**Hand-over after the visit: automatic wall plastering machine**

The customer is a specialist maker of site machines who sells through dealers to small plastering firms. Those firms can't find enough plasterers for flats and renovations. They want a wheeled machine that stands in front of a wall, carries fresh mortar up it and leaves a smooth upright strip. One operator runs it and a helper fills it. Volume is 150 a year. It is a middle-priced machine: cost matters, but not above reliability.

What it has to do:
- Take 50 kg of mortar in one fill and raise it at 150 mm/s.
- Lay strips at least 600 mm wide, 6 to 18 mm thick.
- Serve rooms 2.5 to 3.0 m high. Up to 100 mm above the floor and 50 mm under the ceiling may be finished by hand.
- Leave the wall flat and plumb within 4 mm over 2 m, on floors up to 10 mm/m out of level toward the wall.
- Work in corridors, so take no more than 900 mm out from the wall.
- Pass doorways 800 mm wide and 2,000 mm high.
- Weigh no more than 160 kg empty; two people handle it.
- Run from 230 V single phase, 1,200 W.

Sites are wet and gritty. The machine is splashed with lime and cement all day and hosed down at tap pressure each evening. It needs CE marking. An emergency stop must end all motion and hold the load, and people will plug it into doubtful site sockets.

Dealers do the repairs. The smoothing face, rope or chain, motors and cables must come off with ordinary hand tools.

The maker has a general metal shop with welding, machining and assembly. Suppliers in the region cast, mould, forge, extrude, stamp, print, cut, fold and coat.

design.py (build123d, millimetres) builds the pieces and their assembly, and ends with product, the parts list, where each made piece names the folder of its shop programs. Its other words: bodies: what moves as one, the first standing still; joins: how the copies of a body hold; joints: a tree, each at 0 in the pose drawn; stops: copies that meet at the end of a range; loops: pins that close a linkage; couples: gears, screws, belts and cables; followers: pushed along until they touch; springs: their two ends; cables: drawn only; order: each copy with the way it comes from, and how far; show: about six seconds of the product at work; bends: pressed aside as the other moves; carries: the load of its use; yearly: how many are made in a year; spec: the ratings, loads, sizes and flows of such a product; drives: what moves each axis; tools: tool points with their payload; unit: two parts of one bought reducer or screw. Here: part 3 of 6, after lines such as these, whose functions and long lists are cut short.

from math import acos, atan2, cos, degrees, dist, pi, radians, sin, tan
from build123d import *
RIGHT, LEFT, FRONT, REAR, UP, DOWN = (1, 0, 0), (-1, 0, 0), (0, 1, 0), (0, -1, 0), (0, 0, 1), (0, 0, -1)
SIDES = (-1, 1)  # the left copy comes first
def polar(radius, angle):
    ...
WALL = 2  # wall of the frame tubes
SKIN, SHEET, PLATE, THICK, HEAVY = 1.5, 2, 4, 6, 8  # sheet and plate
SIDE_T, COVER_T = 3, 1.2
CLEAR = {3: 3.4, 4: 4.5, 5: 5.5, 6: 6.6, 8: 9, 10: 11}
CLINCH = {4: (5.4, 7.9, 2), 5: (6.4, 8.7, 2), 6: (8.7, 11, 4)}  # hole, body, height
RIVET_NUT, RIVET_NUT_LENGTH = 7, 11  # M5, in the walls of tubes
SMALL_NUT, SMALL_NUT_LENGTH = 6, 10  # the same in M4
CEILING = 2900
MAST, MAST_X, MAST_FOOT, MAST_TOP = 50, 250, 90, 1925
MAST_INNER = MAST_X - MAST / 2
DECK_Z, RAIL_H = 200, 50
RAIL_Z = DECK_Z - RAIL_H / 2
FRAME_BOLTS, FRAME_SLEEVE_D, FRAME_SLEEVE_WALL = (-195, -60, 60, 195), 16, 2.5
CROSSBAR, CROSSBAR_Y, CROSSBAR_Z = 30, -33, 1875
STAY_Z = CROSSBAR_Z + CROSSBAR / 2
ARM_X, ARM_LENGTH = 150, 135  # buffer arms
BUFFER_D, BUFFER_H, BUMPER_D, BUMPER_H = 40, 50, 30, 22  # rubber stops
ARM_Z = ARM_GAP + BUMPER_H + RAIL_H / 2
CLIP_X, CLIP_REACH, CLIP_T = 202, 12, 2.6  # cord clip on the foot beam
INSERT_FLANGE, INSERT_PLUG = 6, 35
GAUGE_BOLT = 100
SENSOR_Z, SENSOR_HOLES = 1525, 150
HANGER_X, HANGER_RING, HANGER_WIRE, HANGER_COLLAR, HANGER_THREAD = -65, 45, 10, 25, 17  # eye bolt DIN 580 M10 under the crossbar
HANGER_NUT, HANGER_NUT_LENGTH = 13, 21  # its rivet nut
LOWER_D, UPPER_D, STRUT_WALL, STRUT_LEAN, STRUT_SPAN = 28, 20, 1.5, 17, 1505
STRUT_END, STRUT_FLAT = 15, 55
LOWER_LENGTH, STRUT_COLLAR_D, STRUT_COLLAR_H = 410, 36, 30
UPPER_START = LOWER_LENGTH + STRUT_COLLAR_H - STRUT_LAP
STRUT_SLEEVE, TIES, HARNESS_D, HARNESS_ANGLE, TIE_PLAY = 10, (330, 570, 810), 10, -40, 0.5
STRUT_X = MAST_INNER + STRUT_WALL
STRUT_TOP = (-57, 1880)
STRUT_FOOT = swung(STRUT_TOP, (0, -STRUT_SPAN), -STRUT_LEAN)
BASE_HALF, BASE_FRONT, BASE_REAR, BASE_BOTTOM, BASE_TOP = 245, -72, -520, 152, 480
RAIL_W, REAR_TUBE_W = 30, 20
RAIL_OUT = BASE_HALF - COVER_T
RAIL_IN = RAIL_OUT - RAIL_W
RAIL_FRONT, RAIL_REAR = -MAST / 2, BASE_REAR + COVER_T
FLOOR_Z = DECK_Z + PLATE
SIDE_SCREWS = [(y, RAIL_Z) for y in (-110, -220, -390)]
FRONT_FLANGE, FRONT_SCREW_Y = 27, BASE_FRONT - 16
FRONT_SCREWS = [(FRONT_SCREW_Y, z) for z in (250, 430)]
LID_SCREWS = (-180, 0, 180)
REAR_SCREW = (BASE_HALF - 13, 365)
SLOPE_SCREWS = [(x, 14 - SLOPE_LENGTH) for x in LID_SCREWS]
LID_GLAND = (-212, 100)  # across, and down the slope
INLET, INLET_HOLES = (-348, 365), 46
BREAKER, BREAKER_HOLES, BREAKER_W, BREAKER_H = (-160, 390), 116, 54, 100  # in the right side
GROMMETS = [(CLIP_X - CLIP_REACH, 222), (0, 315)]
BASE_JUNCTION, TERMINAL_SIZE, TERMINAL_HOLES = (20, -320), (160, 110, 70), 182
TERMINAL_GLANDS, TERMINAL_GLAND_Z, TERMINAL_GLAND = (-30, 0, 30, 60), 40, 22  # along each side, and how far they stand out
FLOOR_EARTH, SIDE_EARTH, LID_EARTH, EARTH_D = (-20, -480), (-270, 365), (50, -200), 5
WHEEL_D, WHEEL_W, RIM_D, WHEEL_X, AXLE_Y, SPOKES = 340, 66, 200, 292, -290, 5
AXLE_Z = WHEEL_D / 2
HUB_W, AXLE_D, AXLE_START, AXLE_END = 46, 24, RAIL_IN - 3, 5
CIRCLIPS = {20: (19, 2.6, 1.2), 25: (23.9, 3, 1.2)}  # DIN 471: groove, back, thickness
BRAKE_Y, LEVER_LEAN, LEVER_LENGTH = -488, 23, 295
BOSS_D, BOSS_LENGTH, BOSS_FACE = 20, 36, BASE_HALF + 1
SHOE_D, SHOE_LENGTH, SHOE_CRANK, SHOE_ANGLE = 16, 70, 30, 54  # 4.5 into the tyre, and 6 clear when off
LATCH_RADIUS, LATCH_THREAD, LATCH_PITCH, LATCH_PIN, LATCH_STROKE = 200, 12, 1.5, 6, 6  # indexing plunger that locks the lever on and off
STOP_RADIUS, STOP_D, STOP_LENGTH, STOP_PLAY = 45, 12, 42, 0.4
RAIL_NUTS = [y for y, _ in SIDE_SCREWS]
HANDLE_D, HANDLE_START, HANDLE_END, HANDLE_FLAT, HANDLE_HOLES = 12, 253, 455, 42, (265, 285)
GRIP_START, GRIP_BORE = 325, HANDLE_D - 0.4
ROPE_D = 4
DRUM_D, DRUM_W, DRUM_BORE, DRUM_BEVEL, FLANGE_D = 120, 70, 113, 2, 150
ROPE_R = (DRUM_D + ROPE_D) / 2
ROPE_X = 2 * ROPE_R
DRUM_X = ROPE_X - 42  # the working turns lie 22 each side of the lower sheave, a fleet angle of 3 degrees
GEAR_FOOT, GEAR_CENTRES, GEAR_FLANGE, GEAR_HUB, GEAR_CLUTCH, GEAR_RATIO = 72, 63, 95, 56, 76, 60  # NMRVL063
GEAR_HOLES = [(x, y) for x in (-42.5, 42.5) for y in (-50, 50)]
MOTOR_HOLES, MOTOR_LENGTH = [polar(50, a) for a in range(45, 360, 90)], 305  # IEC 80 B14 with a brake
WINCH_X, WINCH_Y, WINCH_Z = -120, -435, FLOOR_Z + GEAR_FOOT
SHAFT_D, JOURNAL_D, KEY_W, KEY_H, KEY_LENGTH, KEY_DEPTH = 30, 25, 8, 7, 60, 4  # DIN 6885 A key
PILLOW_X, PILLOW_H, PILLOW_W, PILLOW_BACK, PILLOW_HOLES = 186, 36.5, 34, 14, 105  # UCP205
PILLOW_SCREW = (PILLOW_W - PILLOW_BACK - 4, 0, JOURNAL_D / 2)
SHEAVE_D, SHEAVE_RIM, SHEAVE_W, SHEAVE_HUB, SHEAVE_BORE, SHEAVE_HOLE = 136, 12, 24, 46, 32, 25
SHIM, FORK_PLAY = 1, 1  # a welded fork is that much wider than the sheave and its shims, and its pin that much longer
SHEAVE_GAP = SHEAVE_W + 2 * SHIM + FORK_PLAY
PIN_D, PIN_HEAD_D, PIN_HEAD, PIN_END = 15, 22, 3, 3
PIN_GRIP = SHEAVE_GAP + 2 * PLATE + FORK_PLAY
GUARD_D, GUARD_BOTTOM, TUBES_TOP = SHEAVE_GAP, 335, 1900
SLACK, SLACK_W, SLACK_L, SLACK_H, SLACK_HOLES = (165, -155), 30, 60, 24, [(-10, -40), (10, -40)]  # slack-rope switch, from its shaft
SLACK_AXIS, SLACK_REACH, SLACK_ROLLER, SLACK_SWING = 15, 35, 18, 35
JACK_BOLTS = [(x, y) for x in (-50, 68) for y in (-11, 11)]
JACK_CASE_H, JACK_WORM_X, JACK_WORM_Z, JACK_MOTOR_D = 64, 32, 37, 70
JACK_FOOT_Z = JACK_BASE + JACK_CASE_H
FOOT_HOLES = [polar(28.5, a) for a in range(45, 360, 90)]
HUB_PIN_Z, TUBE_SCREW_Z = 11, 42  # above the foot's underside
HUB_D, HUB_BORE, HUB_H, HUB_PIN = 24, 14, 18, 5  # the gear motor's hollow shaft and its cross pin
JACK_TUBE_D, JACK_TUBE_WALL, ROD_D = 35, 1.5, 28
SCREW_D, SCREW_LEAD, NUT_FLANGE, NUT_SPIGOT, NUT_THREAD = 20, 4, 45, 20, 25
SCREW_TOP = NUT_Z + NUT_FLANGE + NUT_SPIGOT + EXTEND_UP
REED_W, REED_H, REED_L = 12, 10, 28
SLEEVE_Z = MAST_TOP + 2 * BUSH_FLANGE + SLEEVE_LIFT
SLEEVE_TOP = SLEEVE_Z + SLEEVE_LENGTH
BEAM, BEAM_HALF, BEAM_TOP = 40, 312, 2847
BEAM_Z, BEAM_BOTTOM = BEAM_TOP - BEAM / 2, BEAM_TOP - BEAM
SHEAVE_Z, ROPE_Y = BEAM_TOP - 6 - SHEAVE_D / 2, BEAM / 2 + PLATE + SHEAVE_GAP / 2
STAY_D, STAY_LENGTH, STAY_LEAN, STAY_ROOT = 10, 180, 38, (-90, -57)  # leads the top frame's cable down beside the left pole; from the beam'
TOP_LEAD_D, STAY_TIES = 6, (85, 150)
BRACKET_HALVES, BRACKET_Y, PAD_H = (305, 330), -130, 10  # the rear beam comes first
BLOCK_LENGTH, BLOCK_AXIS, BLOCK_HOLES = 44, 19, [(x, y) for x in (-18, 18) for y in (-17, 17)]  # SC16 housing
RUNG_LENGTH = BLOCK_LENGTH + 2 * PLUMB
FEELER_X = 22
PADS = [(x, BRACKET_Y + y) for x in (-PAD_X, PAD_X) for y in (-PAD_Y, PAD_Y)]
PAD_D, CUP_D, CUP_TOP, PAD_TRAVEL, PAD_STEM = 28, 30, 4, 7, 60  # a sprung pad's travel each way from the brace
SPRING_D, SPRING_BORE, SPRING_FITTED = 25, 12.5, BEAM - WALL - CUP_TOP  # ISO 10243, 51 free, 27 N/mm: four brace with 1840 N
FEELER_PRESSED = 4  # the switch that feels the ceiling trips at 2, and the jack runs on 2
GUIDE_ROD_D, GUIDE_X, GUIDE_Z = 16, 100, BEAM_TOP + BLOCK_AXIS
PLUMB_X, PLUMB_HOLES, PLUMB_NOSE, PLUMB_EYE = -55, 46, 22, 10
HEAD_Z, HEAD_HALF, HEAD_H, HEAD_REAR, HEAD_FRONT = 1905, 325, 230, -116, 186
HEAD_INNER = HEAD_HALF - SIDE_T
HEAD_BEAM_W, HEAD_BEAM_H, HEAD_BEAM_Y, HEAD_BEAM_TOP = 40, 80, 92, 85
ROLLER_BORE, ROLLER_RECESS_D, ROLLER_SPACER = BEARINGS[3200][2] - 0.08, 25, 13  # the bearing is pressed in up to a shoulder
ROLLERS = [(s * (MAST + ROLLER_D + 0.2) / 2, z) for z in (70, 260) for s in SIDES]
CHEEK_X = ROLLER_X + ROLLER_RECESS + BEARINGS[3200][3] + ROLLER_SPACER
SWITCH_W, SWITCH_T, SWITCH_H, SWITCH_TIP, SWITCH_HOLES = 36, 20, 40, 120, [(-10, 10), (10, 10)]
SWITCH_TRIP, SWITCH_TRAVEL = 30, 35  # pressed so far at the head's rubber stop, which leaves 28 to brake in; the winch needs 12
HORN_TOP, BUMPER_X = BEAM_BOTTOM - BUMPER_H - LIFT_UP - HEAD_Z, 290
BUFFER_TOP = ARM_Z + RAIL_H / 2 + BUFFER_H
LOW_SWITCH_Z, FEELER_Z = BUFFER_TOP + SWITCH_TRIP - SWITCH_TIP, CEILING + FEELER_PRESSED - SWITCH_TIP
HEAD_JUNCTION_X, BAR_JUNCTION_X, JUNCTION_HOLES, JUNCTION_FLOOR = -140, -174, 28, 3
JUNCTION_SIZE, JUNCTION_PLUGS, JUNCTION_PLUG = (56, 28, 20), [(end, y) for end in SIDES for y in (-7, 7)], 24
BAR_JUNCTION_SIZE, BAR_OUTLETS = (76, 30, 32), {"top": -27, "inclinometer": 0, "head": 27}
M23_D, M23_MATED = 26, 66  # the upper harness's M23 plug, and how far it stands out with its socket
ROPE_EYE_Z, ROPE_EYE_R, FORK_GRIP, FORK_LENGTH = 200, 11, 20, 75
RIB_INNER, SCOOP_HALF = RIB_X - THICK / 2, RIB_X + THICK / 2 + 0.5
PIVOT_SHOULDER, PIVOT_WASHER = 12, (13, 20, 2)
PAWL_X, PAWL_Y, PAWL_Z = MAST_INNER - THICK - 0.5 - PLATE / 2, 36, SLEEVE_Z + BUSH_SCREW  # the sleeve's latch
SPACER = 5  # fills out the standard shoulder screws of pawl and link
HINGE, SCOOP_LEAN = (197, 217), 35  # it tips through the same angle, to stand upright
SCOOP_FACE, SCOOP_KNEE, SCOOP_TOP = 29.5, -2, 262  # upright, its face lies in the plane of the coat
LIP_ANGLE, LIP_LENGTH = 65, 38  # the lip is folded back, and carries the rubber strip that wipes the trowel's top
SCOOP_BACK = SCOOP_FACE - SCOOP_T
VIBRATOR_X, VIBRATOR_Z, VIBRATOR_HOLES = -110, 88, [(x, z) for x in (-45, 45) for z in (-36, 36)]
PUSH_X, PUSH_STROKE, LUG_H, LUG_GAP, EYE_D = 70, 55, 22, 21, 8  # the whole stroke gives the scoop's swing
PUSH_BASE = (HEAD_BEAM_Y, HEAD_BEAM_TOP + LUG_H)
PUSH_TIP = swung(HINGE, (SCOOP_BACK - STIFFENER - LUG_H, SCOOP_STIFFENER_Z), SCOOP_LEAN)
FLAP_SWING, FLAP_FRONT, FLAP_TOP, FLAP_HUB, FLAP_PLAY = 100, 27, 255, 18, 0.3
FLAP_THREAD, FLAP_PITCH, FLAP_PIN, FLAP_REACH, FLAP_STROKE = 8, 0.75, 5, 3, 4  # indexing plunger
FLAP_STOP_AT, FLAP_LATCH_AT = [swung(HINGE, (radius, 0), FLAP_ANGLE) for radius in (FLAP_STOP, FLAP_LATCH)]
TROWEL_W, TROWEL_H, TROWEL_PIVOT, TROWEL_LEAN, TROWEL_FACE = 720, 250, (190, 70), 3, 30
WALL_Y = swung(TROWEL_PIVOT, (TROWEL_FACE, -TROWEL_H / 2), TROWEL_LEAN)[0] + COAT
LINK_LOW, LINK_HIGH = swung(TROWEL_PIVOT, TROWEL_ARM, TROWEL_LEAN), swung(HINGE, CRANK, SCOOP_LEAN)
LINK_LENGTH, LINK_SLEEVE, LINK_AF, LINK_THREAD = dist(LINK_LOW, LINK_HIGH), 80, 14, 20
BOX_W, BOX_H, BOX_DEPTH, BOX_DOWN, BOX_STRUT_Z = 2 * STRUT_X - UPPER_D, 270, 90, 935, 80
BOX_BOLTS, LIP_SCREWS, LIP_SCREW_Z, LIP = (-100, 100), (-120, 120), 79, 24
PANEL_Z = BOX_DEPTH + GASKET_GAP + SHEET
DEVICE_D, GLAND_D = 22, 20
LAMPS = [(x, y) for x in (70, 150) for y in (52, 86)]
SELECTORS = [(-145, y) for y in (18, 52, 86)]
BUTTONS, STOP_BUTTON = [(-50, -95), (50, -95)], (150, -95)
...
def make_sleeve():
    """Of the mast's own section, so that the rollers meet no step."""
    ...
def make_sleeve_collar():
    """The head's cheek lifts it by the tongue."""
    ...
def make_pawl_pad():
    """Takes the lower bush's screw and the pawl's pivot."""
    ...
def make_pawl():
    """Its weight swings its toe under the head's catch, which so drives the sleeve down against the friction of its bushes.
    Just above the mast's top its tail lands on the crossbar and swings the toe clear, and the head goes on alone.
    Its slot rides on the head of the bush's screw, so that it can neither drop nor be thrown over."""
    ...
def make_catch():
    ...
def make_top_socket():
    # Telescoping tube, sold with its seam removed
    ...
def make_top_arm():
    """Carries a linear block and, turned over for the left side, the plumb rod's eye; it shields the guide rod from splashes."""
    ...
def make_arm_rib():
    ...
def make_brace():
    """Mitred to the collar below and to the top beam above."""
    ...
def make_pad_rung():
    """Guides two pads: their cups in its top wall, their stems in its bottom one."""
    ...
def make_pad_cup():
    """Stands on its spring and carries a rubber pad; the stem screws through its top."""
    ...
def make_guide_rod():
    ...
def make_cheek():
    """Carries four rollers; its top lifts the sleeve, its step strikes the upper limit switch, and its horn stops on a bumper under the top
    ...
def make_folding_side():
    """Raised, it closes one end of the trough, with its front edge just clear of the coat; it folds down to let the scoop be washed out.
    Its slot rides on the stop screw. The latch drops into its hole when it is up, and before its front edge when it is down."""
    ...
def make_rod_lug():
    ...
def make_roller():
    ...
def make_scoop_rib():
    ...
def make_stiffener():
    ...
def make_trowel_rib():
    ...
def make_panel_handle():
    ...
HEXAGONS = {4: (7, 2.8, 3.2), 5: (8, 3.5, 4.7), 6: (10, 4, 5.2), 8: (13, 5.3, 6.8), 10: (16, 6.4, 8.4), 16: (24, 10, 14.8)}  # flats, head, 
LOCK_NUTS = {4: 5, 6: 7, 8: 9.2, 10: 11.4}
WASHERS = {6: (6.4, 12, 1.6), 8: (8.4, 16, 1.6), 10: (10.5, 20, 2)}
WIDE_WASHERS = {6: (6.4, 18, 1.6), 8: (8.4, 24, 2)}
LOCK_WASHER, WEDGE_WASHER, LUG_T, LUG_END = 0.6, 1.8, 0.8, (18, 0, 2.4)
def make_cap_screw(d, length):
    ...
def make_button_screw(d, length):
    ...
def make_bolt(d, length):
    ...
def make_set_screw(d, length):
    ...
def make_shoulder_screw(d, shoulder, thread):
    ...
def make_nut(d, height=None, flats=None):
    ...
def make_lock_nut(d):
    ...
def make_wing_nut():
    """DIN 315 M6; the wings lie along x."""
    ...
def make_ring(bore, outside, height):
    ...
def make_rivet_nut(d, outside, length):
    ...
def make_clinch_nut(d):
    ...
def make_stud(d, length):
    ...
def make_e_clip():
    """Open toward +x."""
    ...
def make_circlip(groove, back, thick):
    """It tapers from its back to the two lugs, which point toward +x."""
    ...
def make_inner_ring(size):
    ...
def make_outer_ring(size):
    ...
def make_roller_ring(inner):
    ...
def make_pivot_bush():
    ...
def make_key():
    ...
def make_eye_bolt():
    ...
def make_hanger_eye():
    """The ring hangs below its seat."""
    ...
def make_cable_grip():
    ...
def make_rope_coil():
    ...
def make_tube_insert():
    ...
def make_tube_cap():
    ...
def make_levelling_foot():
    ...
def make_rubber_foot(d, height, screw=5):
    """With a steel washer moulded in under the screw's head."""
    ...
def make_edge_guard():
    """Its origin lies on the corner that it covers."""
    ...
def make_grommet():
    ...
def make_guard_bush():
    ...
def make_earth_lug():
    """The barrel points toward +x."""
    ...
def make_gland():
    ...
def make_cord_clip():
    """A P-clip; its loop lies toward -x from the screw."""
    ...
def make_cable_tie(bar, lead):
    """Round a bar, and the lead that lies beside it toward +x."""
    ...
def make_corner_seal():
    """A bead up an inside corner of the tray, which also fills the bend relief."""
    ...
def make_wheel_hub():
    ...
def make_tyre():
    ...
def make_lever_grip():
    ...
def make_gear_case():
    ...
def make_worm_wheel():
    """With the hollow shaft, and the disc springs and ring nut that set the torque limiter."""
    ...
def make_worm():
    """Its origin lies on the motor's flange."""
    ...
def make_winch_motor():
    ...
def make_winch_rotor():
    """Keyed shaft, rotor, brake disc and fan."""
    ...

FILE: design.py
def make_pillow_block():
    with BuildPart() as p:
        block(-19, 19, -70, 70, -PILLOW_H, 15 - PILLOW_H)
        rod(70, 26, RIGHT, (-13, 0, 0))
        block(-13, 13, -35, 35, -PILLOW_H, 0)
        drill(34.1, 26, RIGHT, (-13, 0, 0))
        drill(42.1, 15.2, RIGHT, (-7.6, 0, 0))
        drill(CLEAR[10], 15, UP, *[(0, s * PILLOW_HOLES / 2, -PILLOW_H) for s in SIDES])
    return p.part


def make_pillow_insert():
    with BuildPart() as p:
        rod(34, PILLOW_W, RIGHT, (-PILLOW_BACK, 0, 0))
        rod(42, 15, RIGHT, (-7.5, 0, 0))
        drill(JOURNAL_D, PILLOW_W, RIGHT, (-PILLOW_BACK, 0, 0))
        drill(5, 17, UP, (PILLOW_SCREW[0], 0, 0))
    return p.part


def make_jack_motor():
    with BuildPart() as p:
        block(-60, 78, -20, 20, 0, 7)
        rod(76, JACK_CASE_H, UP, (0, 0, 0))
        rod(40, 84, REAR, (JACK_WORM_X, 38, JACK_WORM_Z))
        rod(JACK_MOTOR_D, 140, REAR, (JACK_WORM_X, -46, JACK_WORM_Z))
        rod(JACK_MOTOR_D - 10, 30, REAR, (JACK_WORM_X, -186, JACK_WORM_Z))  # brake
        turned((0, 7.9), (24.1, 7.9), (24.1, 25), (50, 25), (50, 49.1), (24.1, 49.1), (24.1, JACK_CASE_H), (0, JACK_CASE_H), mode=Mode.SUBTRACT)
        drill(CLEAR[6], 7, UP, *[(x, y, 0) for x, y in JACK_BOLTS])
        drill(5, 12, DOWN, *[(x, y, JACK_CASE_H) for x, y in FOOT_HOLES])
    return p.part


def make_jack_output():
    """Worm wheel and hollow shaft, held both ways by the unit's thrust bearings."""
    top = JACK_CASE_H + HUB_H
    with BuildPart() as p:
        turned((0, 8), (HUB_D, 8), (HUB_D, 26), (48, 26), (48, 49), (HUB_D, 49), (HUB_D, top), (HUB_BORE, top), (HUB_BORE, top - 42), (0, top - 42))
        drill(HUB_PIN, HUB_D, FRONT, (0, -HUB_D / 2, JACK_CASE_H + HUB_PIN_Z))
    return p.part


def make_lead_screw():
    """Its origin is the shoulder that stands on the gear motor's hub; a cross pin takes the torque and any pull."""
    length = SCREW_TOP - JACK_FOOT_Z - HUB_H
    with BuildPart() as p:
        turned((0, -40), (HUB_BORE - 1, -40), (HUB_BORE, -39), (HUB_BORE, 0), (SCREW_D, 0), (SCREW_D, length), (0, length))
        drill(HUB_PIN, HUB_BORE, FRONT, (0, -HUB_BORE / 2, HUB_PIN_Z - HUB_H))
        drill(6, 15, DOWN, (0, 0, length))
    return p.part


def make_lead_nut():
    bore, flange = SCREW_D + 0.1, JACK_TUBE_D - 2 * JACK_TUBE_WALL - 0.4
    with BuildPart() as p:
        turned((bore, 0), (flange, 0), (flange, NUT_FLANGE), (NUT_THREAD, NUT_FLANGE), (NUT_THREAD, NUT_FLANGE + NUT_SPIGOT), (bore, NUT_FLANGE + NUT_SPIGOT))
    return p.part


def make_reed_switch():
    """Its hollow face lies on the jack's tube."""
    with BuildPart() as p:
        block(-REED_W / 2, REED_W / 2, -JACK_TUBE_D / 2 - REED_H, 1 - JACK_TUBE_D / 2, -REED_L / 2, REED_L / 2)
        drill(JACK_TUBE_D, REED_L, UP, (0, 0, -REED_L / 2))
    return p.part


def make_reed_tie():
    """Round the jack's tube and a reed switch."""
    corner = (REED_W / 2, -JACK_TUBE_D / 2 - REED_H)
    angle = degrees(atan2(corner[1], corner[0]) + acos(JACK_TUBE_D / 2 / dist(corner, (0, 0))))
    with BuildPart() as p:
        with BuildSketch():
            for band, mode in ((1.2, Mode.ADD), (0, Mode.SUBTRACT)):
                (x0, y0), (x1, y1) = polar(JACK_TUBE_D / 2 + band, angle), (corner[0] + 0.7 * band, corner[1] - band)
                Circle(JACK_TUBE_D / 2 + band, mode=mode)
                outline(0, (-x1, y1), (x1, y1), (x0, y0), (-x0, y0), mode=mode)
        extrude(amount=2.4, both=True)
    return p.part


def make_latch(size, seat, pin, stroke):
    """An indexing plunger's body; its origin is the collar's seat on a plate of thickness seat."""
    with BuildPart() as p:
        rod(size, seat, DOWN, (0, 0, 0))
        hexagon(size + 2, 0, size + 4)
        drill(pin + 0.05, seat + size + 4, UP, (0, 0, -seat))
        drill(pin + 3.1, stroke + 3, UP, (0, 0, 2))
    return p.part


def make_latch_pin(size, seat, pin, reach):
    """With its knob; a spring inside holds it home."""
    tip, neck, knob = -seat - reach, size + 4, [(size + 2, 0), (size + 2, 2), (2 * size + 1, 3), (2 * size + 1, 4), (size + 4, 4.75), (0, 4.75)]
    with BuildPart() as p:
        turned((0, tip), (pin - 1, tip), (pin, tip + 0.5), (pin, 2), (pin + 3, 2), (pin + 3, 5), (pin, 5), (pin, neck), *[(d, neck + step * size / 3) for d, step in knob])
    return p.part


def make_linear_block():
    with BuildPart() as p:
        with BuildSketch(Plane.XZ):
            Polygon((-25, 0), (25, 0), (25, 32.5), (15, 32.5), (11, 38.5), (-11, 38.5), (-15, 32.5), (-25, 32.5), align=None)
            holes(GUIDE_ROD_D + 0.03, (0, BLOCK_AXIS))
        extrude(amount=BLOCK_LENGTH / 2, both=True)
        drill(5, 12, UP, *[(x, y, 0) for x, y in BLOCK_HOLES])
    return p.part


def make_plumb_case():
    """Its origin lies on the flange's seat; the motor is in line, behind."""
    with BuildPart() as p:
        turned((0, BEAM + 5), (PLUMB_NOSE, BEAM + 5), (PLUMB_NOSE, 0), (34, 0), (34, -50), (28, -54), (28, -178), (22, -183), (0, -183), axis=Axis.Y)
        with BuildSketch(Plane.XZ):
            SlotOverall(PLUMB_HOLES + 18, 30)
            holes(CLEAR[5], *[(s * PLUMB_HOLES / 2, 0) for s in SIDES])
        extrude(amount=5)
        drill(16.1, 146, REAR, (0, BEAM + 5, 0))
    return p.part

def make_plumb_rod():
    with BuildPart() as p:
        rod(16, 148, REAR, (0, -14, 0))
        block(-8, 8, -14, 10, -PLUMB_EYE / 2, PLUMB_EYE / 2)
        drill(EYE_D + 0.2, PLUMB_EYE, UP, (0, 0, -PLUMB_EYE / 2))
    return p.part


def make_push_case():
    """Its origin is the rear pin; the motor lies beside the tube."""
    with BuildPart() as p:
        rod(20, 28, UP, (0, 0, -10))
        with BuildSketch(Plane.XY.offset(16)), Locations((19, 0)):
            SlotOverall(78, 40)
        extrude(amount=34)
        rod(28, 165, UP, (0, 0, 20))
        rod(36, 85, UP, (38, 0, 50))
        drill(20.1, 130, DOWN, (0, 0, 185))
        drill(EYE_D + 0.1, 20, RIGHT, (-10, 0, 0))
    return p.part


def make_push_rod():
    with BuildPart() as p:
        rod(20, 10 + dist(PUSH_BASE, PUSH_TIP) - 55, DOWN, (0, 0, 10))
        drill(EYE_D + 0.1, 20, RIGHT, (-10, 0, 0))
    return p.part


def make_vibrator():
    with BuildPart() as p:
        with BuildSketch():
            RectangleRounded(110, 88, 6)
            holes(CLEAR[6], *VIBRATOR_HOLES)
        extrude(amount=7)
        block(-32, 32, -22, 22, 0, 30)
        with Locations((0, 0, 38)):
            Cylinder(30, 150, rotation=(0, 90, 0))
        fillet(p.edges().filter_by(GeomType.CIRCLE).filter_by(lambda e: abs(e.center().X) > 70), 10)
    return p.part


def make_limit_switch():
    """It mounts by its face y = 0; the plunger points up."""
    neck = SWITCH_TIP - SWITCH_TRAVEL - 2
    with BuildPart() as p:
        block(-SWITCH_W / 2, SWITCH_W / 2, 0, SWITCH_T, 0, SWITCH_H)
        fillet(p.edges().filter_by(Axis.Y), 3)
        rod(14, neck - SWITCH_H, UP, (0, SWITCH_T / 2, SWITCH_H))
        drill(8.1, SWITCH_TRAVEL + 1, DOWN, (0, SWITCH_T / 2, neck))
        drill(11, SWITCH_TRAVEL + 3, DOWN, (0, SWITCH_T / 2, SWITCH_TIP - 43))
        drill(CLEAR[4], SWITCH_T, FRONT, *[(x, 0, z) for x, z in SWITCH_HOLES])
    return p.part


def make_plunger():
    with BuildPart() as p:
        rod(8, 46, DOWN, (0, SWITCH_T / 2, SWITCH_TIP))
        fillet(p.edges().sort_by(Axis.Z)[-1], 3)
        rod(10.5, 3, DOWN, (0, SWITCH_T / 2, SWITCH_TIP - 43))
    return p.part


def make_slack_switch():
    """Its origin lies under its shaft, which points toward -x."""
    with BuildPart() as p:
        block(-SLACK_W / 2, SLACK_W / 2, 10 - SLACK_L, 10, 0, SLACK_H)
        fillet(p.edges().filter_by(Axis.Z), 3)
        drill(7.05, 16, RIGHT, (-SLACK_W / 2, 0, SLACK_AXIS))
        drill(11.1, 4.1, RIGHT, (12 - SLACK_W / 2 - 0.05, 0, SLACK_AXIS))
        drill(CLEAR[4], SLACK_H, UP, *[(x, y, 0) for x, y in SLACK_HOLES])
    return p.part


def make_slack_lever():
    """Its roller rides on the taut rope, and its spring swings it down when the rope gives way."""
    face, roller = -SLACK_W / 2 - 3, (SLACK_REACH, WINCH_Z - ROPE_R + ROPE_D / 2 + SLACK_ROLLER / 2 - FLOOR_Z - SLACK_AXIS)
    with BuildPart() as p:
        with BuildSketch(Plane.YZ.offset(face)):
            SlotCenterPoint((roller[0] / 2, roller[1] / 2), roller, 14)
        extrude(amount=-4)
        rod(7, 19, RIGHT, (face, 0, 0))
        rod(11, 4, RIGHT, (12 - SLACK_W / 2, 0, 0))
        rod(SLACK_ROLLER, 36, LEFT, (face - 4, *roller))
    return p.part


def make_lidded_box(length, width, height, span, screw, ear):
    """A sealed box on two ears, with the seam of its lid."""
    with BuildPart() as p:
        with BuildSketch():
            RectangleRounded(length, width, 5)
        extrude(amount=height)
        fillet(p.edges().group_by(Axis.Z)[-1], 2)
        with BuildSketch(Plane.XY.offset(height - 9)):
            RectangleRounded(length, width, 5)
            RectangleRounded(length - 1.6, width - 1.6, 4.2, mode=Mode.SUBTRACT)
        extrude(amount=0.8, mode=Mode.SUBTRACT)
        with BuildSketch():
            SlotCenterToCenter(span, 16)
            holes(CLEAR[screw], *[(s * span / 2, 0) for s in SIDES])
        extrude(amount=ear)
    return p.part


def make_terminal_box():
    """Four glands stand out of each long side."""
    with BuildPart() as p:
        add(make_lidded_box(*TERMINAL_SIZE, TERMINAL_HOLES, 4, 3))
        for s in SIDES:
            rod(22, TERMINAL_GLAND, (0, s, 0), *[(x, s * TERMINAL_SIZE[1] / 2, TERMINAL_GLAND_Z) for x in TERMINAL_GLANDS])
    return p.part


def potted_box(length, width, height, plugs):
    """A potted block for two screws, with a keyed M12 plug at each (x, y, way)."""
    screws = [(s * JUNCTION_HOLES / 2, 0, height) for s in SIDES]
    with BuildPart() as p:
        block(-length / 2, length / 2, -width / 2, width / 2, 0, height)
        fillet(p.edges().filter_by(Axis.X).group_by(Axis.Z)[-1], 3)
        for x, y, way in plugs:
            rod(13, 10, way, (x, y, height / 2))
            rod(11, JUNCTION_PLUG, way, (x, y, height / 2))
        drill(CLEAR[4], height, DOWN, *screws)
        drill(9, height - JUNCTION_FLOOR, DOWN, *screws)
    return p.part


def make_junction_box():
    # Two plugs at each end
    return potted_box(*JUNCTION_SIZE, [(end * JUNCTION_SIZE[0] / 2, y, (end, 0, 0)) for end, y in JUNCTION_PLUGS])


def make_crossbar_box():
    # An M23 socket with the upper harness's plug at its right end, and three outlets in the side that faces down
    length, width, height = BAR_JUNCTION_SIZE
    end, axis = length / 2, height / 2
    with BuildPart() as p:
        add(potted_box(length, width, height, [(x, width / 2, FRONT) for x in BAR_OUTLETS.values()]))
        block(end, end + 3, -M23_D / 2, M23_D / 2, axis - M23_D / 2, axis + M23_D / 2)  # the socket's flange
        rod(21, M23_MATED, RIGHT, (end, 0, axis))  # its barrel, and the plug's gland
        rod(M23_D, 44, RIGHT, (end + 11, 0, axis))  # coupling nut and shell
    return p.part


def make_breaker():
    """In its flush housing, whose hinged window gives on the lever and the test button."""
    with BuildPart() as p:
        with BuildSketch():
            RectangleRounded(BREAKER_W + 16, BREAKER_HOLES + 14, 5)
            holes(CLEAR[4], *[(0, s * BREAKER_HOLES / 2) for s in SIDES])
        extrude(amount=3)
        block(-BREAKER_W / 2, BREAKER_W / 2, -BREAKER_H / 2, BREAKER_H / 2, -70, 0)
        with BuildSketch(Plane.XY.offset(3)):
            RectangleRounded(BREAKER_W, 70, 5)
        extrude(amount=16, taper=10)
        rod(6, 44, RIGHT, (-22, 36, 5))
        block(-8, 8, -41, -30, 8, 11)
    return p.part


def make_inlet():
    with BuildPart() as p:
        with BuildSketch():
            RectangleRounded(INLET_HOLES + 12, 34, 6)
            holes(CLEAR[4], *[(s * INLET_HOLES / 2, 0) for s in SIDES])
        extrude(amount=3)
        block(-15.5, 15.5, -12, 12, -26, 0)
        block(-14, 14, -10.5, 10.5, -17, 3, mode=Mode.SUBTRACT)
        for x, y in ((-6.5, -4), (6.5, -4), (0, 4)):
            block(x - 2.5, x + 2.5, y - 1, y + 1, -17, -4)
    return p.part


def make_din_rail():
    with BuildPart() as p:
        with BuildSketch(Plane.YZ.offset(DIN_SCREWS[0] - 10)):
            half = [(13.5, 0), (13.5, DIN_H - 1), (17.5, DIN_H - 1), (17.5, DIN_H), (12.5, DIN_H), (12.5, 1)]
            Polygon(*half, *[(-y, z) for y, z in reversed(half)], align=None)
        extrude(amount=DIN_SCREWS[1] - DIN_SCREWS[0] + 20)
        drill(CLEAR[5], 1, UP, *[(x, 0, 0) for x in DIN_SCREWS])
    return p.part


def make_rail_device(width, length, shoulder, height, poles):
    """Switchgear that hooks on the rail, with a row of screw terminals on each shoulder; without poles, an end clamp."""
    with BuildPart() as p:
        block(0, width, -length / 2, length / 2, DIN_H - 4, DIN_H + shoulder)
        block(0, width, -length / 4, length / 4, DIN_H, DIN_H + height)
        block(0, width, -17.55, 17.55, DIN_H - 1.05, DIN_H, mode=Mode.SUBTRACT)
        block(0, width, -16.5, 16.5, 0, DIN_H, mode=Mode.SUBTRACT)
        if poles:
            drill(5, 4, DOWN, *[((k + 0.5) * width / poles, s * 3 * length / 8, DIN_H + shoulder) for k in range(poles) for s in SIDES])
        else:
            drill(4, height, UP, (width / 2, 0, DIN_H))
    return p.part


def make_power_supply():
    with BuildPart() as p:
        block(-107.5, 107.5, -57.5, 57.5, 0, 30)
        block(93, 107.5, -50, 50, 16, 30, mode=Mode.SUBTRACT)  # terminals
        drill(56, 2, DOWN, (-55, 10, 30))  # fan
        drill(4, 6, UP, *[(x, y, 0) for x, y in SUPPLY_HOLES])
    return p.part


def make_panel_device(head_d, head_h, knob=0):
    """A 22 mm lamp or button; with a knob, a selector or key switch."""
    with BuildPart() as p:
        turned((0, -36), (DEVICE_D - 2, -36), (DEVICE_D - 2, -14), (DEVICE_D, -14), (DEVICE_D, 0), (26, 0), (26, 2), (24, 3), (head_d, 3), (head_d, head_h - 1), (head_d - 2, head_h), (0, head_h))
        if knob:
            block(-2, 2, -9, 9, head_h, head_h + knob)
    return p.part


def make_stop_button():
    with BuildPart() as p:
        turned((0, -40), (DEVICE_D - 2, -40), (DEVICE_D - 2, -14), (DEVICE_D, -14), (DEVICE_D, 0), (29, 0), (29, 10), (20, 10), (20, 17), (40, 17), (40, 23), (30, 29), (0, 30))
    return p.part


def make_display():
    with BuildPart() as p:
        with BuildSketch():
            RectangleRounded(DISPLAY_W, DISPLAY_H, 3)
        extrude(amount=7)
        block(-36, 36, -24, 24, -14, 0)
        block(-36, 36, -23, 23, 6, 7, mode=Mode.SUBTRACT)
        drill(3, 5.5, UP, *[(s * DISPLAY_HOLES / 2, 0, 0) for s in SIDES])
    return p.part


# ---------------------------------------------------------------- places

def on(x, y, z, way=UP, across=None):
    """A place whose own z points along way."""
    return Location(Plane((x, y, z), x_dir=across, z_dir=way))


def leaning(x, low, high):
    """A place on the head at the point low (y, z), with its own z toward high."""
    return Pos(x, low[0], HEAD_Z + low[1]) * Rot(-degrees(atan2(high[0] - low[0], high[1] - low[1])), 0, 0)


FLIP = Rot(180, 0, 0)
MASTS = [Pos(s * MAST_X, 0, 0) * Rot(0, 0, 90 + 90 * s) for s in SIDES]  # their own x points inward
WHEELS = [on(s * WHEEL_X, AXLE_Y, AXLE_Z, (s, 0, 0), FRONT) for s in SIDES]
LEVERS = {s: Pos(s * (BOSS_FACE + 1 + THICK / 2), BRAKE_Y, RAIL_Z) * Rot(-LEVER_LEAN, 0, 0) for s in SIDES}
HANDLES = [lever * Pos(s * (THICK / 2 + 0.2 * HANDLE_D), 0, 0) for s, lever in LEVERS.items()]
LATCHES = [lever * on(s * THICK / 2, 0, LATCH_RADIUS, (s, 0, 0), UP) for s, lever in LEVERS.items()]
DRUM, GEARBOX = Pos(0, WINCH_Y, WINCH_Z), Pos(WINCH_X, WINCH_Y, WINCH_Z)
MOTOR, BARREL = GEARBOX * Pos(0, GEAR_FLANGE, GEAR_CENTRES), DRUM * on(DRUM_X, 0, 0, RIGHT, DOWN)
SLACK_SWITCH = Pos(*SLACK, FLOOR_Z)
SHEAVES = [on(ROPE_X, ROPE_Y - ROPE_R, WINCH_Z, RIGHT, FRONT), on(ROPE_R, ROPE_Y, SHEAVE_Z, FRONT, RIGHT)]
SWITCHES = [Pos(ARM_X + MAST / 2, HEAD_BEAM_Y, LOW_SWITCH_Z) * Rot(0, 0, -90), Pos(-CHEEK_X - THICK / 2, BEAM / 2, BEAM_TOP) * Rot(0, 180, 0),
            Pos(FEELER_X, BRACKET_Y, FEELER_Z) * Rot(0, 0, 90)]  # lower limit, upper limit, ceiling
BUMPERS = [on(s * x, y, z, DOWN) for x, y, z in ((ARM_X, HEAD_BEAM_Y, ARM_Z - RAIL_H / 2), (BUMPER_X, 0, BEAM_BOTTOM)) for s in SIDES]
PAD_SEATS = [Pos(x, y, CEILING - PAD_H) for x, y in PADS]
CEILING_BEAMS = [BRACKET_Y + s * (RUNG_LENGTH + BEAM) / 2 for s in SIDES]
PLUMB_CASE = Pos(PLUMB_X, CEILING_BEAMS[0] - BEAM / 2, GUIDE_Z)
HEAD = Pos(0, 0, HEAD_Z)
SCOOP = HEAD * Pos(0, *HINGE) * Rot(SCOOP_LEAN, 0, 0)
TROWEL = HEAD * Pos(0, *TROWEL_PIVOT) * Rot(TROWEL_LEAN, 0, 0)
SCOOP_LIP = SCOOP * Pos(0, SCOOP_FACE, SCOOP_KNEE) * Rot(-LIP_ANGLE, 0, 0)
FLAPS = [HEAD * Pos(s * (HEAD_INNER - FLAP_PLAY - SHEET / 2), *HINGE) * Rot(FLAP_SWING, 0, 0) for s in SIDES]
FLAP_LATCHES = [HEAD * on(s * HEAD_HALF, *FLAP_LATCH_AT, (s, 0, 0), UP) for s in SIDES]
VIBRATOR = SCOOP * on(VIBRATOR_X, SCOOP_BACK - HEAVY, VIBRATOR_Z, REAR, RIGHT)
PUSH, LINK = leaning(PUSH_X, PUSH_BASE, PUSH_TIP), leaning(RIB_INNER - SPACER - 5, LINK_LOW, LINK_HIGH)
PUSH_PINS, ROPE_EYE = [HEAD * Pos(PUSH_X, *end) for end in (PUSH_BASE, PUSH_TIP)], HEAD * Pos(0, ROPE_Y, ROPE_EYE_Z)
STRUTS = [Pos(s * STRUT_X, *STRUT_FOOT) * Rot(-STRUT_LEAN, 0, 0) * Pos(0, 0, -STRUT_END) for s in SIDES]
COLLAR_BOLTS = [place * on(0, 0, LOWER_LENGTH + STRUT_COLLAR_H / 2, (s, 0, 0), UP) for s, place in zip(SIDES, STRUTS)]
HANGER = Pos(HANGER_X, CROSSBAR_Y, CROSSBAR_Z - CROSSBAR / 2)
STAY = Pos(STAY_ROOT[0], BEAM / 2 + PLATE + STAY_D / 2, BEAM_BOTTOM + STAY_ROOT[1]) * Rot(0, 180 + STAY_LEAN, 0)
BOX = Pos(0, *STRUT_TOP) * Rot(90 - STRUT_LEAN, 0, 0) * Pos(0, -BOX_DOWN, -BOX_STRUT_Z)
PANEL, DIN = BOX * Pos(0, 0, PANEL_Z), BOX * Pos(0, DIN_Y, SKIN)
DEVICES = [PANEL * Pos(*spot) for spot in (*LAMPS, *SELECTORS, *BUTTONS, STOP_BUTTON)] + [BOX * on(BOX_W / 2, *KEY_SWITCH, RIGHT)]
GLANDS = [SLOPE.location * Pos(LID_GLAND[0], -LID_GLAND[1], 0), BOX * on(LOW_GLAND[0], -BOX_H / 2, LOW_GLAND[1], REAR, RIGHT), BOX * on(HIGH_GLAND[0], BOX_H / 2, HIGH_GLAND[1], FRONT, RIGHT)]
JUNCTIONS = [on(BAR_JUNCTION_X, CROSSBAR_Y + CROSSBAR / 2, CROSSBAR_Z, FRONT, RIGHT), HEAD * Pos(HEAD_JUNCTION_X, HEAD_BEAM_Y, HEAD_BEAM_TOP),
             on(0, -BEAM / 2, BEAM_Z, REAR, RIGHT)]
TERMINAL_BOX = on(*BASE_JUNCTION, FLOOR_Z, UP, FRONT)
SENSOR = on(THICK - MAST_INNER, 0, SENSOR_Z, RIGHT, UP)
INLET_PLACE, BREAKER_PLACE = on(-BASE_HALF, *INLET, LEFT, FRONT), on(BASE_HALF, *BREAKER, RIGHT, FRONT)
EARTHS = [on(*FLOOR_EARTH, FLOOR_Z, UP, FRONT), on(COVER_T - BASE_HALF, *SIDE_EARTH, RIGHT, REAR), BOX * Pos(*BOX_EARTH, SKIN),
          on(*LID_EARTH, BASE_TOP - COVER_T, DOWN, REAR), PANEL * on(*PANEL_EARTH, -SHEET, DOWN, RIGHT)]
DRIVER_X = DIN_START + 4 * CONTACTOR_W
TERMINALS_X = DRIVER_X + DRIVER_W
END_STOPS = (DIN_START - END_STOP_W, TERMINALS_X + TERMINALS_W)
ARM_END = MAST / 2 + ARM_LENGTH
PAWLS = [Pos(s * PAWL_X, PAWL_Y, PAWL_Z) for s in SIDES]

if __name__ == "__main__":
    mast, buffer_arm, sheave_cheek, crossbar_lug = make_mast(), make_buffer_arm(), make_sheave_cheek(), make_crossbar_lug()
    lower_strut, upper_strut, strut_collar, wing_nut = make_lower_strut(), make_upper_strut(), make_strut_collar(), make_wing_nut()
    chassis_rail, strut_post, brake_boss, frame_sleeve = make_chassis_rail(), make_strut_post(), make_brake_boss(), make_frame_sleeve()
    brake_lever, brake_shoe, lever_handle = make_brake_lever(), make_brake_shoe(), make_lever_handle()
    wheel_hub, tyre, drum_flange, sheave, sheave_pin = make_wheel_hub(), make_tyre(), make_drum_flange(), make_sheave(), make_sheave_pin()
    extension, slide_plug, mast_bush, sleeve, sleeve_collar = make_extension(), make_slide_plug(), make_mast_bush(), make_sleeve(), make_sleeve_collar()
    top_socket, top_arm, brace, arm_rib, guide_rod, linear_block = make_top_socket(), make_top_arm(), make_brace(), make_arm_rib(), make_guide_rod(), make_linear_block()
    cheek, rod_lug, roller, scoop_rib, trowel_rib, stiffener = make_cheek(), make_rod_lug(), make_roller(), make_scoop_rib(), make_trowel_rib(), make_stiffener()
    keeper_pad, pawl_pad, pawl, catch, arm_post, axle, stop_pin = make_keeper_pad(), make_pawl_pad(), make_pawl(), make_catch(), make_arm_post(), make_axle(), make_stop_pin()
    pad_rung, pad_cup, pad_spring = make_pad_rung(), make_pad_cup(), make_ring(SPRING_BORE, SPRING_D, SPRING_FITTED)
    panel_handle, end_stop = make_panel_handle(), make_rail_device(END_STOP_W, 44, 14, 26, 0)
    lamp, selector, button = make_panel_device(20, 7), make_panel_device(20, 6, knob=10), make_panel_device(22, 6)
    tube_insert, levelling_foot, tube_cap, gland = make_tube_insert(), make_levelling_foot(), make_tube_cap(), make_gland()
    buffer, bumper, ceiling_pad = make_rubber_foot(BUFFER_D, BUFFER_H), make_rubber_foot(BUMPER_D, BUMPER_H), make_rubber_foot(PAD_D, PAD_H, 6)
    limit_switch, plunger, junction_box = make_limit_switch(), make_plunger(), make_junction_box()
    latch, latch_pin = make_latch(LATCH_THREAD, THICK, LATCH_PIN, LATCH_STROKE), make_latch_pin(LATCH_THREAD, THICK, LATCH_PIN, LATCH_STROKE)
    side_latch, side_latch_pin = make_latch(FLAP_THREAD, SIDE_T, FLAP_PIN, FLAP_STROKE), make_latch_pin(FLAP_THREAD, SIDE_T, FLAP_PIN, FLAP_REACH)
    folding_side, pivot_washer, edge_guard = make_folding_side(), make_ring(*PIVOT_WASHER), make_edge_guard()
    reed_switch, reed_tie, grommet = make_reed_switch(), make_reed_tie(), make_grommet()
    roller_inner, roller_outer, roller_spacer = make_roller_ring(True), make_roller_ring(False), make_ring(10.3, 17, ROLLER_SPACER)
    link_spacer, pawl_spacer = make_ring(6.2, 12, SPACER), make_ring(8.2, 13, SPACER)
    inner, outer = {size: make_inner_ring(size) for size in (6202, 6204)}, {size: make_outer_ring(size) for size in (6202, 6204)}
    pivot_bush, eye_bolt, shim, stud, standoff = make_pivot_bush(), make_eye_bolt(), make_ring(PIN_D + 0.1, 21, SHIM), make_stud(4, 10), make_ring(3, 4.2, STANDOFF)
    e_clip, wheel_clip = make_e_clip(), make_circlip(*CIRCLIPS[20])
    cap = {size: make_cap_screw(*size) for size in ((4, 10), (4, 30), (5, 10), (5, 12), (5, 16), (6, 12), (6, 16), (6, 20), (10, 50))}
    dome = {size: make_button_screw(*size) for size in ((3, 6), (3, 8), (4, 6), (4, 10), (4, 12), (5, 6), (5, 10), (6, 30), (6, PAD_STEM))}
    bolt = {size: make_bolt(*size) for size in ((6, 20), (6, 45), (8, 25), (8, 40), (8, 45), (8, 60), (10, 70), (10, 100), (16, GAUGE_BOLT))}
    shoulder = {size: make_shoulder_screw(*size) for size in ((8, 10, 11), (8, FORK_GRIP, 11), (8, 30, 11), (12, 10, 16), (12, PIVOT_SHOULDER, 16))}
    lock_nut, washer = {d: make_lock_nut(d) for d in LOCK_NUTS}, {d: make_ring(*WASHERS[d]) for d in WASHERS}
    nut, thin_nut = make_nut(5), {d: make_nut(d, d / 2) for d in (8, 16)}
    clinch, set_screw, clamp_screw = {d: make_clinch_nut(d) for d in CLINCH}, make_set_screw(5, 6), make_set_screw(4, 20)
    gland_nut, panel_nut, rivet_nut, guard_bush = make_nut(GLAND_D, 5, 24), make_nut(DEVICE_D, 5, 26), make_rivet_nut(5, RIVET_NUT, RIVET_NUT_LENGTH), make_guard_bush()
    earth_stud, lock_washer, earth_lug = make_stud(EARTH_D, 12), make_ring(5.3, 10, LOCK_WASHER), make_earth_lug()
    box_washer = make_ring(*WIDE_WASHERS[6])
    small_nut, wedge_washer, strut_sleeve = make_rivet_nut(4, SMALL_NUT, SMALL_NUT_LENGTH), make_ring(6.5, 10.8, WEDGE_WASHER), make_ring(6.4, STRUT_SLEEVE, UPPER_D)
    cable_tie, stay_tie, corner_seal = make_cable_tie(UPPER_D, HARNESS_D), make_cable_tie(STAY_D, TOP_LEAD_D), make_corner_seal()

    cover_screws = [(s, y, z) for s in SIDES for y, z in SIDE_SCREWS + FRONT_SCREWS]
    bush_seats = [m * Pos(0, 0, MAST_TOP) * FLIP for m in MASTS] + [m * seat for m in MASTS for seat in (Pos(0, 0, SLEEVE_Z), Pos(0, 0, SLEEVE_TOP) * FLIP)]
    rollers = [(s, y, z) for s in SIDES for y, z in ROLLERS]
    pivots = [(s, y, z) for y, z in (HINGE, TROWEL_PIVOT) for s in SIDES]
    wall_screws = [place * Pos(s * a / 2, s * b / 2, 0) for place, a, b in ((INLET_PLACE, INLET_HOLES, 0), (BREAKER_PLACE, 0, BREAKER_HOLES)) for s in SIDES]
    lip_screws = [BOX * on(x, s * BOX_H / 2, LIP_SCREW_Z, (0, s, 0)) for s in SIDES for x in LIP_SCREWS]
    box_bolts = [BOX * on(s * BOX_W / 2, y, BOX_STRUT_Z, (s, 0, 0)) for s in SIDES for y in BOX_BOLTS]
    strut_bolts = [on(s * (STRUT_X + STRUT_WALL), y, z, (s, 0, 0)) for s in SIDES for y, z in (STRUT_TOP, STRUT_FOOT)]
    clevises = [*[(place, 15) for place in PUSH_PINS], (ROPE_EYE, FORK_GRIP / 2)]
    sleeve_start = (LINK_LENGTH - LINK_SLEEVE) / 2

    assembly = Compound(children=[
        Pos(0, 0, RAIL_Z) * make_foot_beam(),  # Foot beam-1
        *[m * Pos(0, 0, MAST_FOOT) * mast for m in MASTS],  # Mast
        *[Pos(s * ARM_X, MAST / 2, ARM_Z) * buffer_arm for s in SIDES],  # Buffer arm
        *[Pos(s * ARM_X, 0, ARM_Z - RAIL_H / 2) * arm_post for s in SIDES],  # Arm post
        Pos(0, 0, DECK_Z) * make_jack_plate(),  # Jack plate-1
        Pos(ROPE_X, -8, DECK_Z) * make_rope_keeper(),  # Rope keeper-1
        *[Pos(ROPE_X + s * (SHEAVE_GAP + PLATE) / 2, 0, DECK_Z) * sheave_cheek for s in SIDES],  # Sheave cheek
        *[Pos(s * (MAST_INNER - THICK / 2), 0, CROSSBAR_Z) * crossbar_lug for s in SIDES],  # Crossbar lug
        Pos(0, CROSSBAR_Y, CROSSBAR_Z) * make_crossbar(),  # Crossbar-1
        Pos(0, 0, STAY_Z) * make_tube_stay(),  # Tube stay-1
        Pos(ROPE_X, ROPE_Y, GUARD_BOTTOM) * make_rope_guard(),  # Rope guard-1
        *[on(ROPE_X, ROPE_Y, z, way) * guard_bush for z, way in ((TUBES_TOP, UP), (GUARD_BOTTOM, DOWN))],  # Guard bush
        Pos(-MAST_INNER, 0, SENSOR_Z) * make_sensor_pad(),  # Sensor pad-1
        *[on(s * MAST_X, 0, MAST_FOOT, DOWN, RIGHT) * tube_insert for s in SIDES],  # Tube insert
        *[on(s * ARM_X, ARM_END, ARM_Z, FRONT, RIGHT) * tube_insert for s in SIDES],  # Tube insert
        *[Pos(s * MAST_X, 0, 0) * levelling_foot for s in SIDES],  # Levelling foot
        *[on(s * ARM_X, WALL_Y - HEXAGONS[16][1], ARM_Z, FRONT, RIGHT) * bolt[16, GAUGE_BOLT] for s in SIDES],  # Gauge bolt
        *[on(s * MAST_X, 0, MAST_FOOT - INSERT_FLANGE, DOWN) * thin_nut[16] for s in SIDES],  # Jam nut

        *[on(s * ARM_X, ARM_END + INSERT_FLANGE, ARM_Z, FRONT, RIGHT) * thin_nut[16] for s in SIDES],  # Jam nut
        *[on(s * ARM_X, HEAD_BEAM_Y, BUFFER_TOP - BUFFER_H, DOWN) * rivet_nut for s in SIDES],  # Rivet nut
        *[place * FLIP * rivet_nut for place in BUMPERS],  # Rivet nut
        *[Pos(s * ARM_X, HEAD_BEAM_Y, BUFFER_TOP - BUFFER_H) * buffer for s in SIDES],  # Buffer
        *[place * bumper for place in BUMPERS],  # Bumper
        *[Pos(s * ARM_X, HEAD_BEAM_Y, BUFFER_TOP - BUFFER_H + 4) * cap[5, 16] for s in SIDES],  # Buffer screw
        *[place * Pos(0, 0, 4) * cap[5, 16] for place in BUMPERS],  # Buffer screw
        *[place * limit_switch for place in SWITCHES],  # Limit switch
        *[place * Pos(0, 0, -pressed) * plunger for place, pressed in zip(SWITCHES, (0, 0, FEELER_PRESSED))],  # Switch plunger
        *[place * on(x, SWITCH_T, z, FRONT) * cap[4, 30] for place in SWITCHES for x, z in SWITCH_HOLES],  # Switch screw
        *[place * on(x, 0, z, REAR) * small_nut for place in SWITCHES[:2] for x, z in SWITCH_HOLES],  # Small rivet nut
        *[place * on(s * JUNCTION_HOLES / 2, 0, 0, DOWN) * small_nut for place in JUNCTIONS for s in SIDES],  # Small rivet nut
        on(CLIP_X, 0, DECK_Z, DOWN) * small_nut,  # Small rivet nut-11
        Pos(CLIP_X, 0, DECK_Z) * make_cord_clip(),  # Cord clip-1
        Pos(CLIP_X, 0, DECK_Z + CLIP_T) * dome[4, 12],  # Clip screw-1
        SENSOR * make_lidded_box(126, 44, 48, SENSOR_HOLES, 5, 5),  # Inclinometer-1
        *[SENSOR * Pos(s * SENSOR_HOLES / 2, 0, 5) * cap[5, 10] for s in SIDES],  # Sensor screw
        HANGER * make_rivet_nut(10, HANGER_NUT, HANGER_NUT_LENGTH),  # Hanger nut-1
        HANGER * make_hanger_eye(),  # Hanger eye-1
        HANGER * make_cable_grip(),  # Cable grip-1

        Pos(0, RAIL_FRONT - RAIL_W / 2, RAIL_Z) * make_front_tube(),  # Front tube-1
        Pos(0, RAIL_REAR + REAR_TUBE_W / 2, RAIL_Z) * make_rear_tube(),  # Rear tube-1
        *[Pos(s * (RAIL_IN + RAIL_W / 2), 0, RAIL_Z) * chassis_rail for s in SIDES],  # Chassis rail
        *[Pos(0, AXLE_Y, AXLE_Z) * Rot(0, 0, a) * axle for a in (180, 0)],  # Axle
        *[on(s * (BOSS_FACE + 1 + THICK), BRAKE_Y + STOP_RADIUS, RAIL_Z, (-s, 0, 0)) * stop_pin for s in SIDES],  # Stop pin
        *[on(s * BOSS_FACE, BRAKE_Y, RAIL_Z, (-s, 0, 0)) * brake_boss for s in SIDES],  # Brake boss
        Pos(0, 0, DECK_Z) * make_floor_plate(),  # Floor plate-1
        *[Pos(s * (MAST_INNER - THICK / 2), STRUT_FOOT[0], FLOOR_Z) * strut_post for s in SIDES],  # Strut post
        *[on(x, MAST / 2 - WALL, RAIL_Z, REAR) * frame_sleeve for x in FRAME_BOLTS],  # Frame sleeve
        *[on(x, MAST / 2 + 2, RAIL_Z, FRONT) * bolt[10, 100] for x in FRAME_BOLTS],  # Frame bolt
        *[on(x, y, RAIL_Z, way) * washer[10] for y, way in ((MAST / 2, FRONT), (RAIL_FRONT - RAIL_W, REAR)) for x in FRAME_BOLTS],  # Frame washer
        *[on(x, RAIL_FRONT - RAIL_W - 2, RAIL_Z, REAR) * lock_nut[10] for x in FRAME_BOLTS],  # Frame nut
        *[on(s * RAIL_OUT, y, RAIL_Z, (-s, 0, 0)) * rivet_nut for s in SIDES for y in RAIL_NUTS],  # Rivet nut
        *[on(x, RAIL_REAR, RAIL_Z, FRONT) * rivet_nut for x in LID_SCREWS],  # Rivet nut
        Pos(COVER_T / 2 - BASE_HALF, 0, 0) * make_left_base_side(),  # Left base side-1
        Pos(BASE_HALF - COVER_T / 2, 0, 0) * make_right_base_side(),  # Right base side-1
        Pos(0, 0, 0) * make_base_front(),  # Base front-1
        Pos(WINCH_X, 0, 0) * make_motor_hood(),  # Motor hood-1
        Pos(0, 0, 0) * make_base_rear(),  # Base rear-1
        Pos(0, 0, 0) * make_base_lid(),  # Base lid-1
        *[on(s * (RAIL_OUT - COVER_T), y, z, (-s, 0, 0)) * clinch[5] for s in SIDES for y, z in FRONT_SCREWS],  # Cover nut
        *[on(x, FRONT_SCREW_Y, BASE_TOP - 2 * COVER_T, DOWN) * clinch[5] for x in LID_SCREWS],  # Cover nut
        *[on(s * REAR_SCREW[0], RAIL_REAR + COVER_T, REAR_SCREW[1], FRONT) * clinch[5] for s in SIDES],  # Cover nut
        *[SLOPE.location * on(x, y, -2 * COVER_T, DOWN) * clinch[5] for x, y in SLOPE_SCREWS],  # Cover nut
        *[on(s * BASE_HALF, y, z, (s, 0, 0)) * dome[5, 10] for s, y, z in cover_screws],  # Cover screw
        *[Pos(x, FRONT_SCREW_Y, BASE_TOP) * dome[5, 10] for x in LID_SCREWS],  # Cover screw
        *[on(x, BASE_REAR, RAIL_Z, REAR) * dome[5, 10] for x in LID_SCREWS],  # Cover screw
        *[on(s * REAR_SCREW[0], BASE_REAR, REAR_SCREW[1], REAR) * dome[5, 10] for s in SIDES],  # Cover screw
        *[SLOPE.location * Pos(x, y, 0) * dome[5, 10] for x, y in SLOPE_SCREWS],  # Cover screw
        *[on(x, BASE_FRONT, z, FRONT) * grommet for x, z in GROMMETS],  # Grommet
        INLET_PLACE * make_inlet(),  # Mains inlet-1
        BREAKER_PLACE * make_breaker(),  # Breaker-1
        *[place * on(0, 0, -COVER_T, DOWN) * clinch[4] for place in wall_screws],  # Inlet nut
        *[place * Pos(0, 0, 3) * dome[4, 10] for place in wall_screws],  # Inlet screw
        TERMINAL_BOX * make_terminal_box(),  # Terminal box-1
        JUNCTIONS[0] * make_crossbar_box(),  # Crossbar box-1
        *[place * junction_box for place in JUNCTIONS[1:]],  # Junction box
        *[TERMINAL_BOX * Pos(s * TERMINAL_HOLES / 2, 0, 3) * dome[4, 12] for s in SIDES],  # Junction screw
        *[place * Pos(s * JUNCTION_HOLES / 2, 0, JUNCTION_FLOOR) * dome[4, 12] for place in JUNCTIONS for s in SIDES],  # Junction screw
        *[place * Pos(0, 0, -sheet) * earth_stud for place, sheet in zip(EARTHS, (PLATE, COVER_T, SKIN, COVER_T, SHEET))],  # Earth stud
        *[place * lock_washer for place in EARTHS],  # Lock washer
        *[place * Pos(0, 0, LOCK_WASHER) * earth_lug for place in EARTHS],  # Earth lug
        *[place * Pos(0, 0, LOCK_WASHER + LUG_T) * nut for place in EARTHS],  # Earth nut
        *[place * lower_strut for place in STRUTS],  # Lower strut
        *[place * Pos(0, 0, LOWER_LENGTH) * strut_collar for place in STRUTS],  # Strut collar
        *[place * Pos(0, 0, UPPER_START) * upper_strut for place in STRUTS],  # Upper strut
        *[place * Pos(0, 0, -STRUT_COLLAR_D / 2) * FLIP * bolt[6, 45] for place in COLLAR_BOLTS],  # Collar bolt
        *[place * Pos(0, 0, STRUT_COLLAR_D / 2) * wing_nut for place in COLLAR_BOLTS],  # Collar nut
        *[place * washer[8] for place in strut_bolts],  # Strut washer
        *[place * Pos(0, 0, WASHERS[8][2]) * bolt[8, 25] for place in strut_bolts],  # Strut bolt
        *[on(s * (MAST_INNER - THICK), y, z, (-s, 0, 0), UP) * lock_nut[8] for s in SIDES for y, z in (STRUT_TOP, STRUT_FOOT)],  # Strut nut
        *[BOX * on(STRUT_X, y, BOX_STRUT_Z, FRONT, RIGHT) * Rot(0, 0, -HARNESS_ANGLE) * cable_tie for y in TIES],  # Cable tie

        *[place * wheel_hub for place in WHEELS],  # Wheel hub
        *[place * tyre for place in WHEELS],  # Tyre
        *[place * Pos(0, 0, z) * outer[6204] for place in WHEELS for z in (-HUB_W / 2, HUB_W / 2 - 14)],  # Wheel outer ring
        *[place * Pos(0, 0, z) * inner[6204] for place in WHEELS for z in (-HUB_W / 2, HUB_W / 2 - 14)],  # Wheel inner ring
        *[place * Pos(0, 0, HUB_W / 2 + 0.05) * wheel_clip for place in WHEELS],  # Wheel circlip
        *[lever * brake_lever for lever in LEVERS.values()],  # Brake lever
        *[lever * on(-s * THICK / 2, *polar(SHOE_CRANK, SHOE_ANGLE), (s, 0, 0)) * brake_shoe for s, lever in LEVERS.items()],  # Brake shoe
        *[place * lever_handle for place in HANDLES],  # Lever handle
        *[lever * on(s * (THICK / 2 + 0.4 * HANDLE_D), 0, z, (s, 0, 0)) * dome[5, 10] for s, lever in LEVERS.items() for z in HANDLE_HOLES],  # Lever screw
        HANDLES[1] * Pos(0, 0, GRIP_START) * make_lever_grip(),  # Lever grip-1
        *[place * latch for place in LATCHES],  # Latch
        *[place * latch_pin for place in LATCHES],  # Latch pin
        *[on(s * (BOSS_FACE + 1), BRAKE_Y, RAIL_Z, (-s, 0, 0)) * pivot_bush for s in SIDES],  # Pivot bush
        *[on(s * (BOSS_FACE + 10), BRAKE_Y, RAIL_Z, (s, 0, 0)) * shoulder[12, 10, 16] for s in SIDES],  # Pivot screw

        GEARBOX * make_gear_case(),  # Gear case-1
        GEARBOX * make_worm_wheel(),  # Worm wheel-1
        MOTOR * make_worm(),  # Worm-1
        MOTOR * make_winch_motor(),  # Winch motor-1
        MOTOR * make_winch_rotor(),  # Winch rotor-1
        *[MOTOR * on(x, -8, z, REAR, UP) * bolt[6, 20] for x, z in MOTOR_HOLES],  # Motor bolt
        *[on(WINCH_X + x, WINCH_Y + y, DECK_Z, DOWN) * bolt[8, 25] for x, y in GEAR_HOLES],  # Gearbox bolt
        *[Pos(WINCH_X + x, WINCH_Y + y, FLOOR_Z + 8) * lock_nut[8] for x, y in GEAR_HOLES],  # Gearbox nut
        DRUM * make_drum_shaft(),  # Drum shaft-1
        *[DRUM * on(DRUM_X + (1 + s) * DRUM_W / 2, 0, 0, (s, 0, 0), UP) * drum_flange for s in SIDES],  # Drum flange
        BARREL * make_drum_barrel(),  # Drum barrel-1
        BARREL * make_rope_coil(),  # Rope coil-1
        GEARBOX * Pos(0, 0, JOURNAL_D / 2 - KEY_DEPTH) * make_key(),  # Drum key-1
        GEARBOX * on(-GEAR_HUB - 0.05, 0, 0, LEFT, UP) * make_circlip(*CIRCLIPS[JOURNAL_D]),  # Shaft circlip-1
        DRUM * Pos(PILLOW_X, 0, 0) * make_pillow_block(),  # Pillow block-1
        DRUM * Pos(PILLOW_X, 0, 0) * make_pillow_insert(),  # Pillow insert-1
        Pos(PILLOW_X, WINCH_Y, FLOOR_Z) * make_bearing_stool(),  # Bearing stool-1
        *[DRUM * Pos(PILLOW_X, s * PILLOW_HOLES / 2, 15 - PILLOW_H) * bolt[10, 70] for s in SIDES],  # Pillow bolt
        *[on(PILLOW_X, WINCH_Y + s * PILLOW_HOLES / 2, DECK_Z, DOWN, RIGHT) * lock_nut[10] for s in SIDES],  # Pillow nut
        *[place * sheave for place in SHEAVES],  # Sheave
        *[place * Pos(0, 0, z) * outer[6202] for place in SHEAVES for z in (-SHEAVE_W / 2, SHEAVE_W / 2 - 11)],  # Sheave outer ring
        *[place * Pos(0, 0, z) * inner[6202] for place in SHEAVES for z in (-SHEAVE_W / 2, SHEAVE_W / 2 - 11)],  # Sheave inner ring
        *[place * Pos(0, 0, z) * shim for place in SHEAVES for z in (-SHEAVE_W / 2 - SHIM, SHEAVE_W / 2)],  # Sheave shim
        *[place * Pos(0, 0, SHEAVE_GAP / 2 + PLATE) * sheave_pin for place in SHEAVES],  # Sheave pin
        *[place * on(0, 0, SHEAVE_GAP / 2 + PLATE - PIN_GRIP, DOWN, FRONT) * e_clip for place in SHEAVES],  # Pin clip
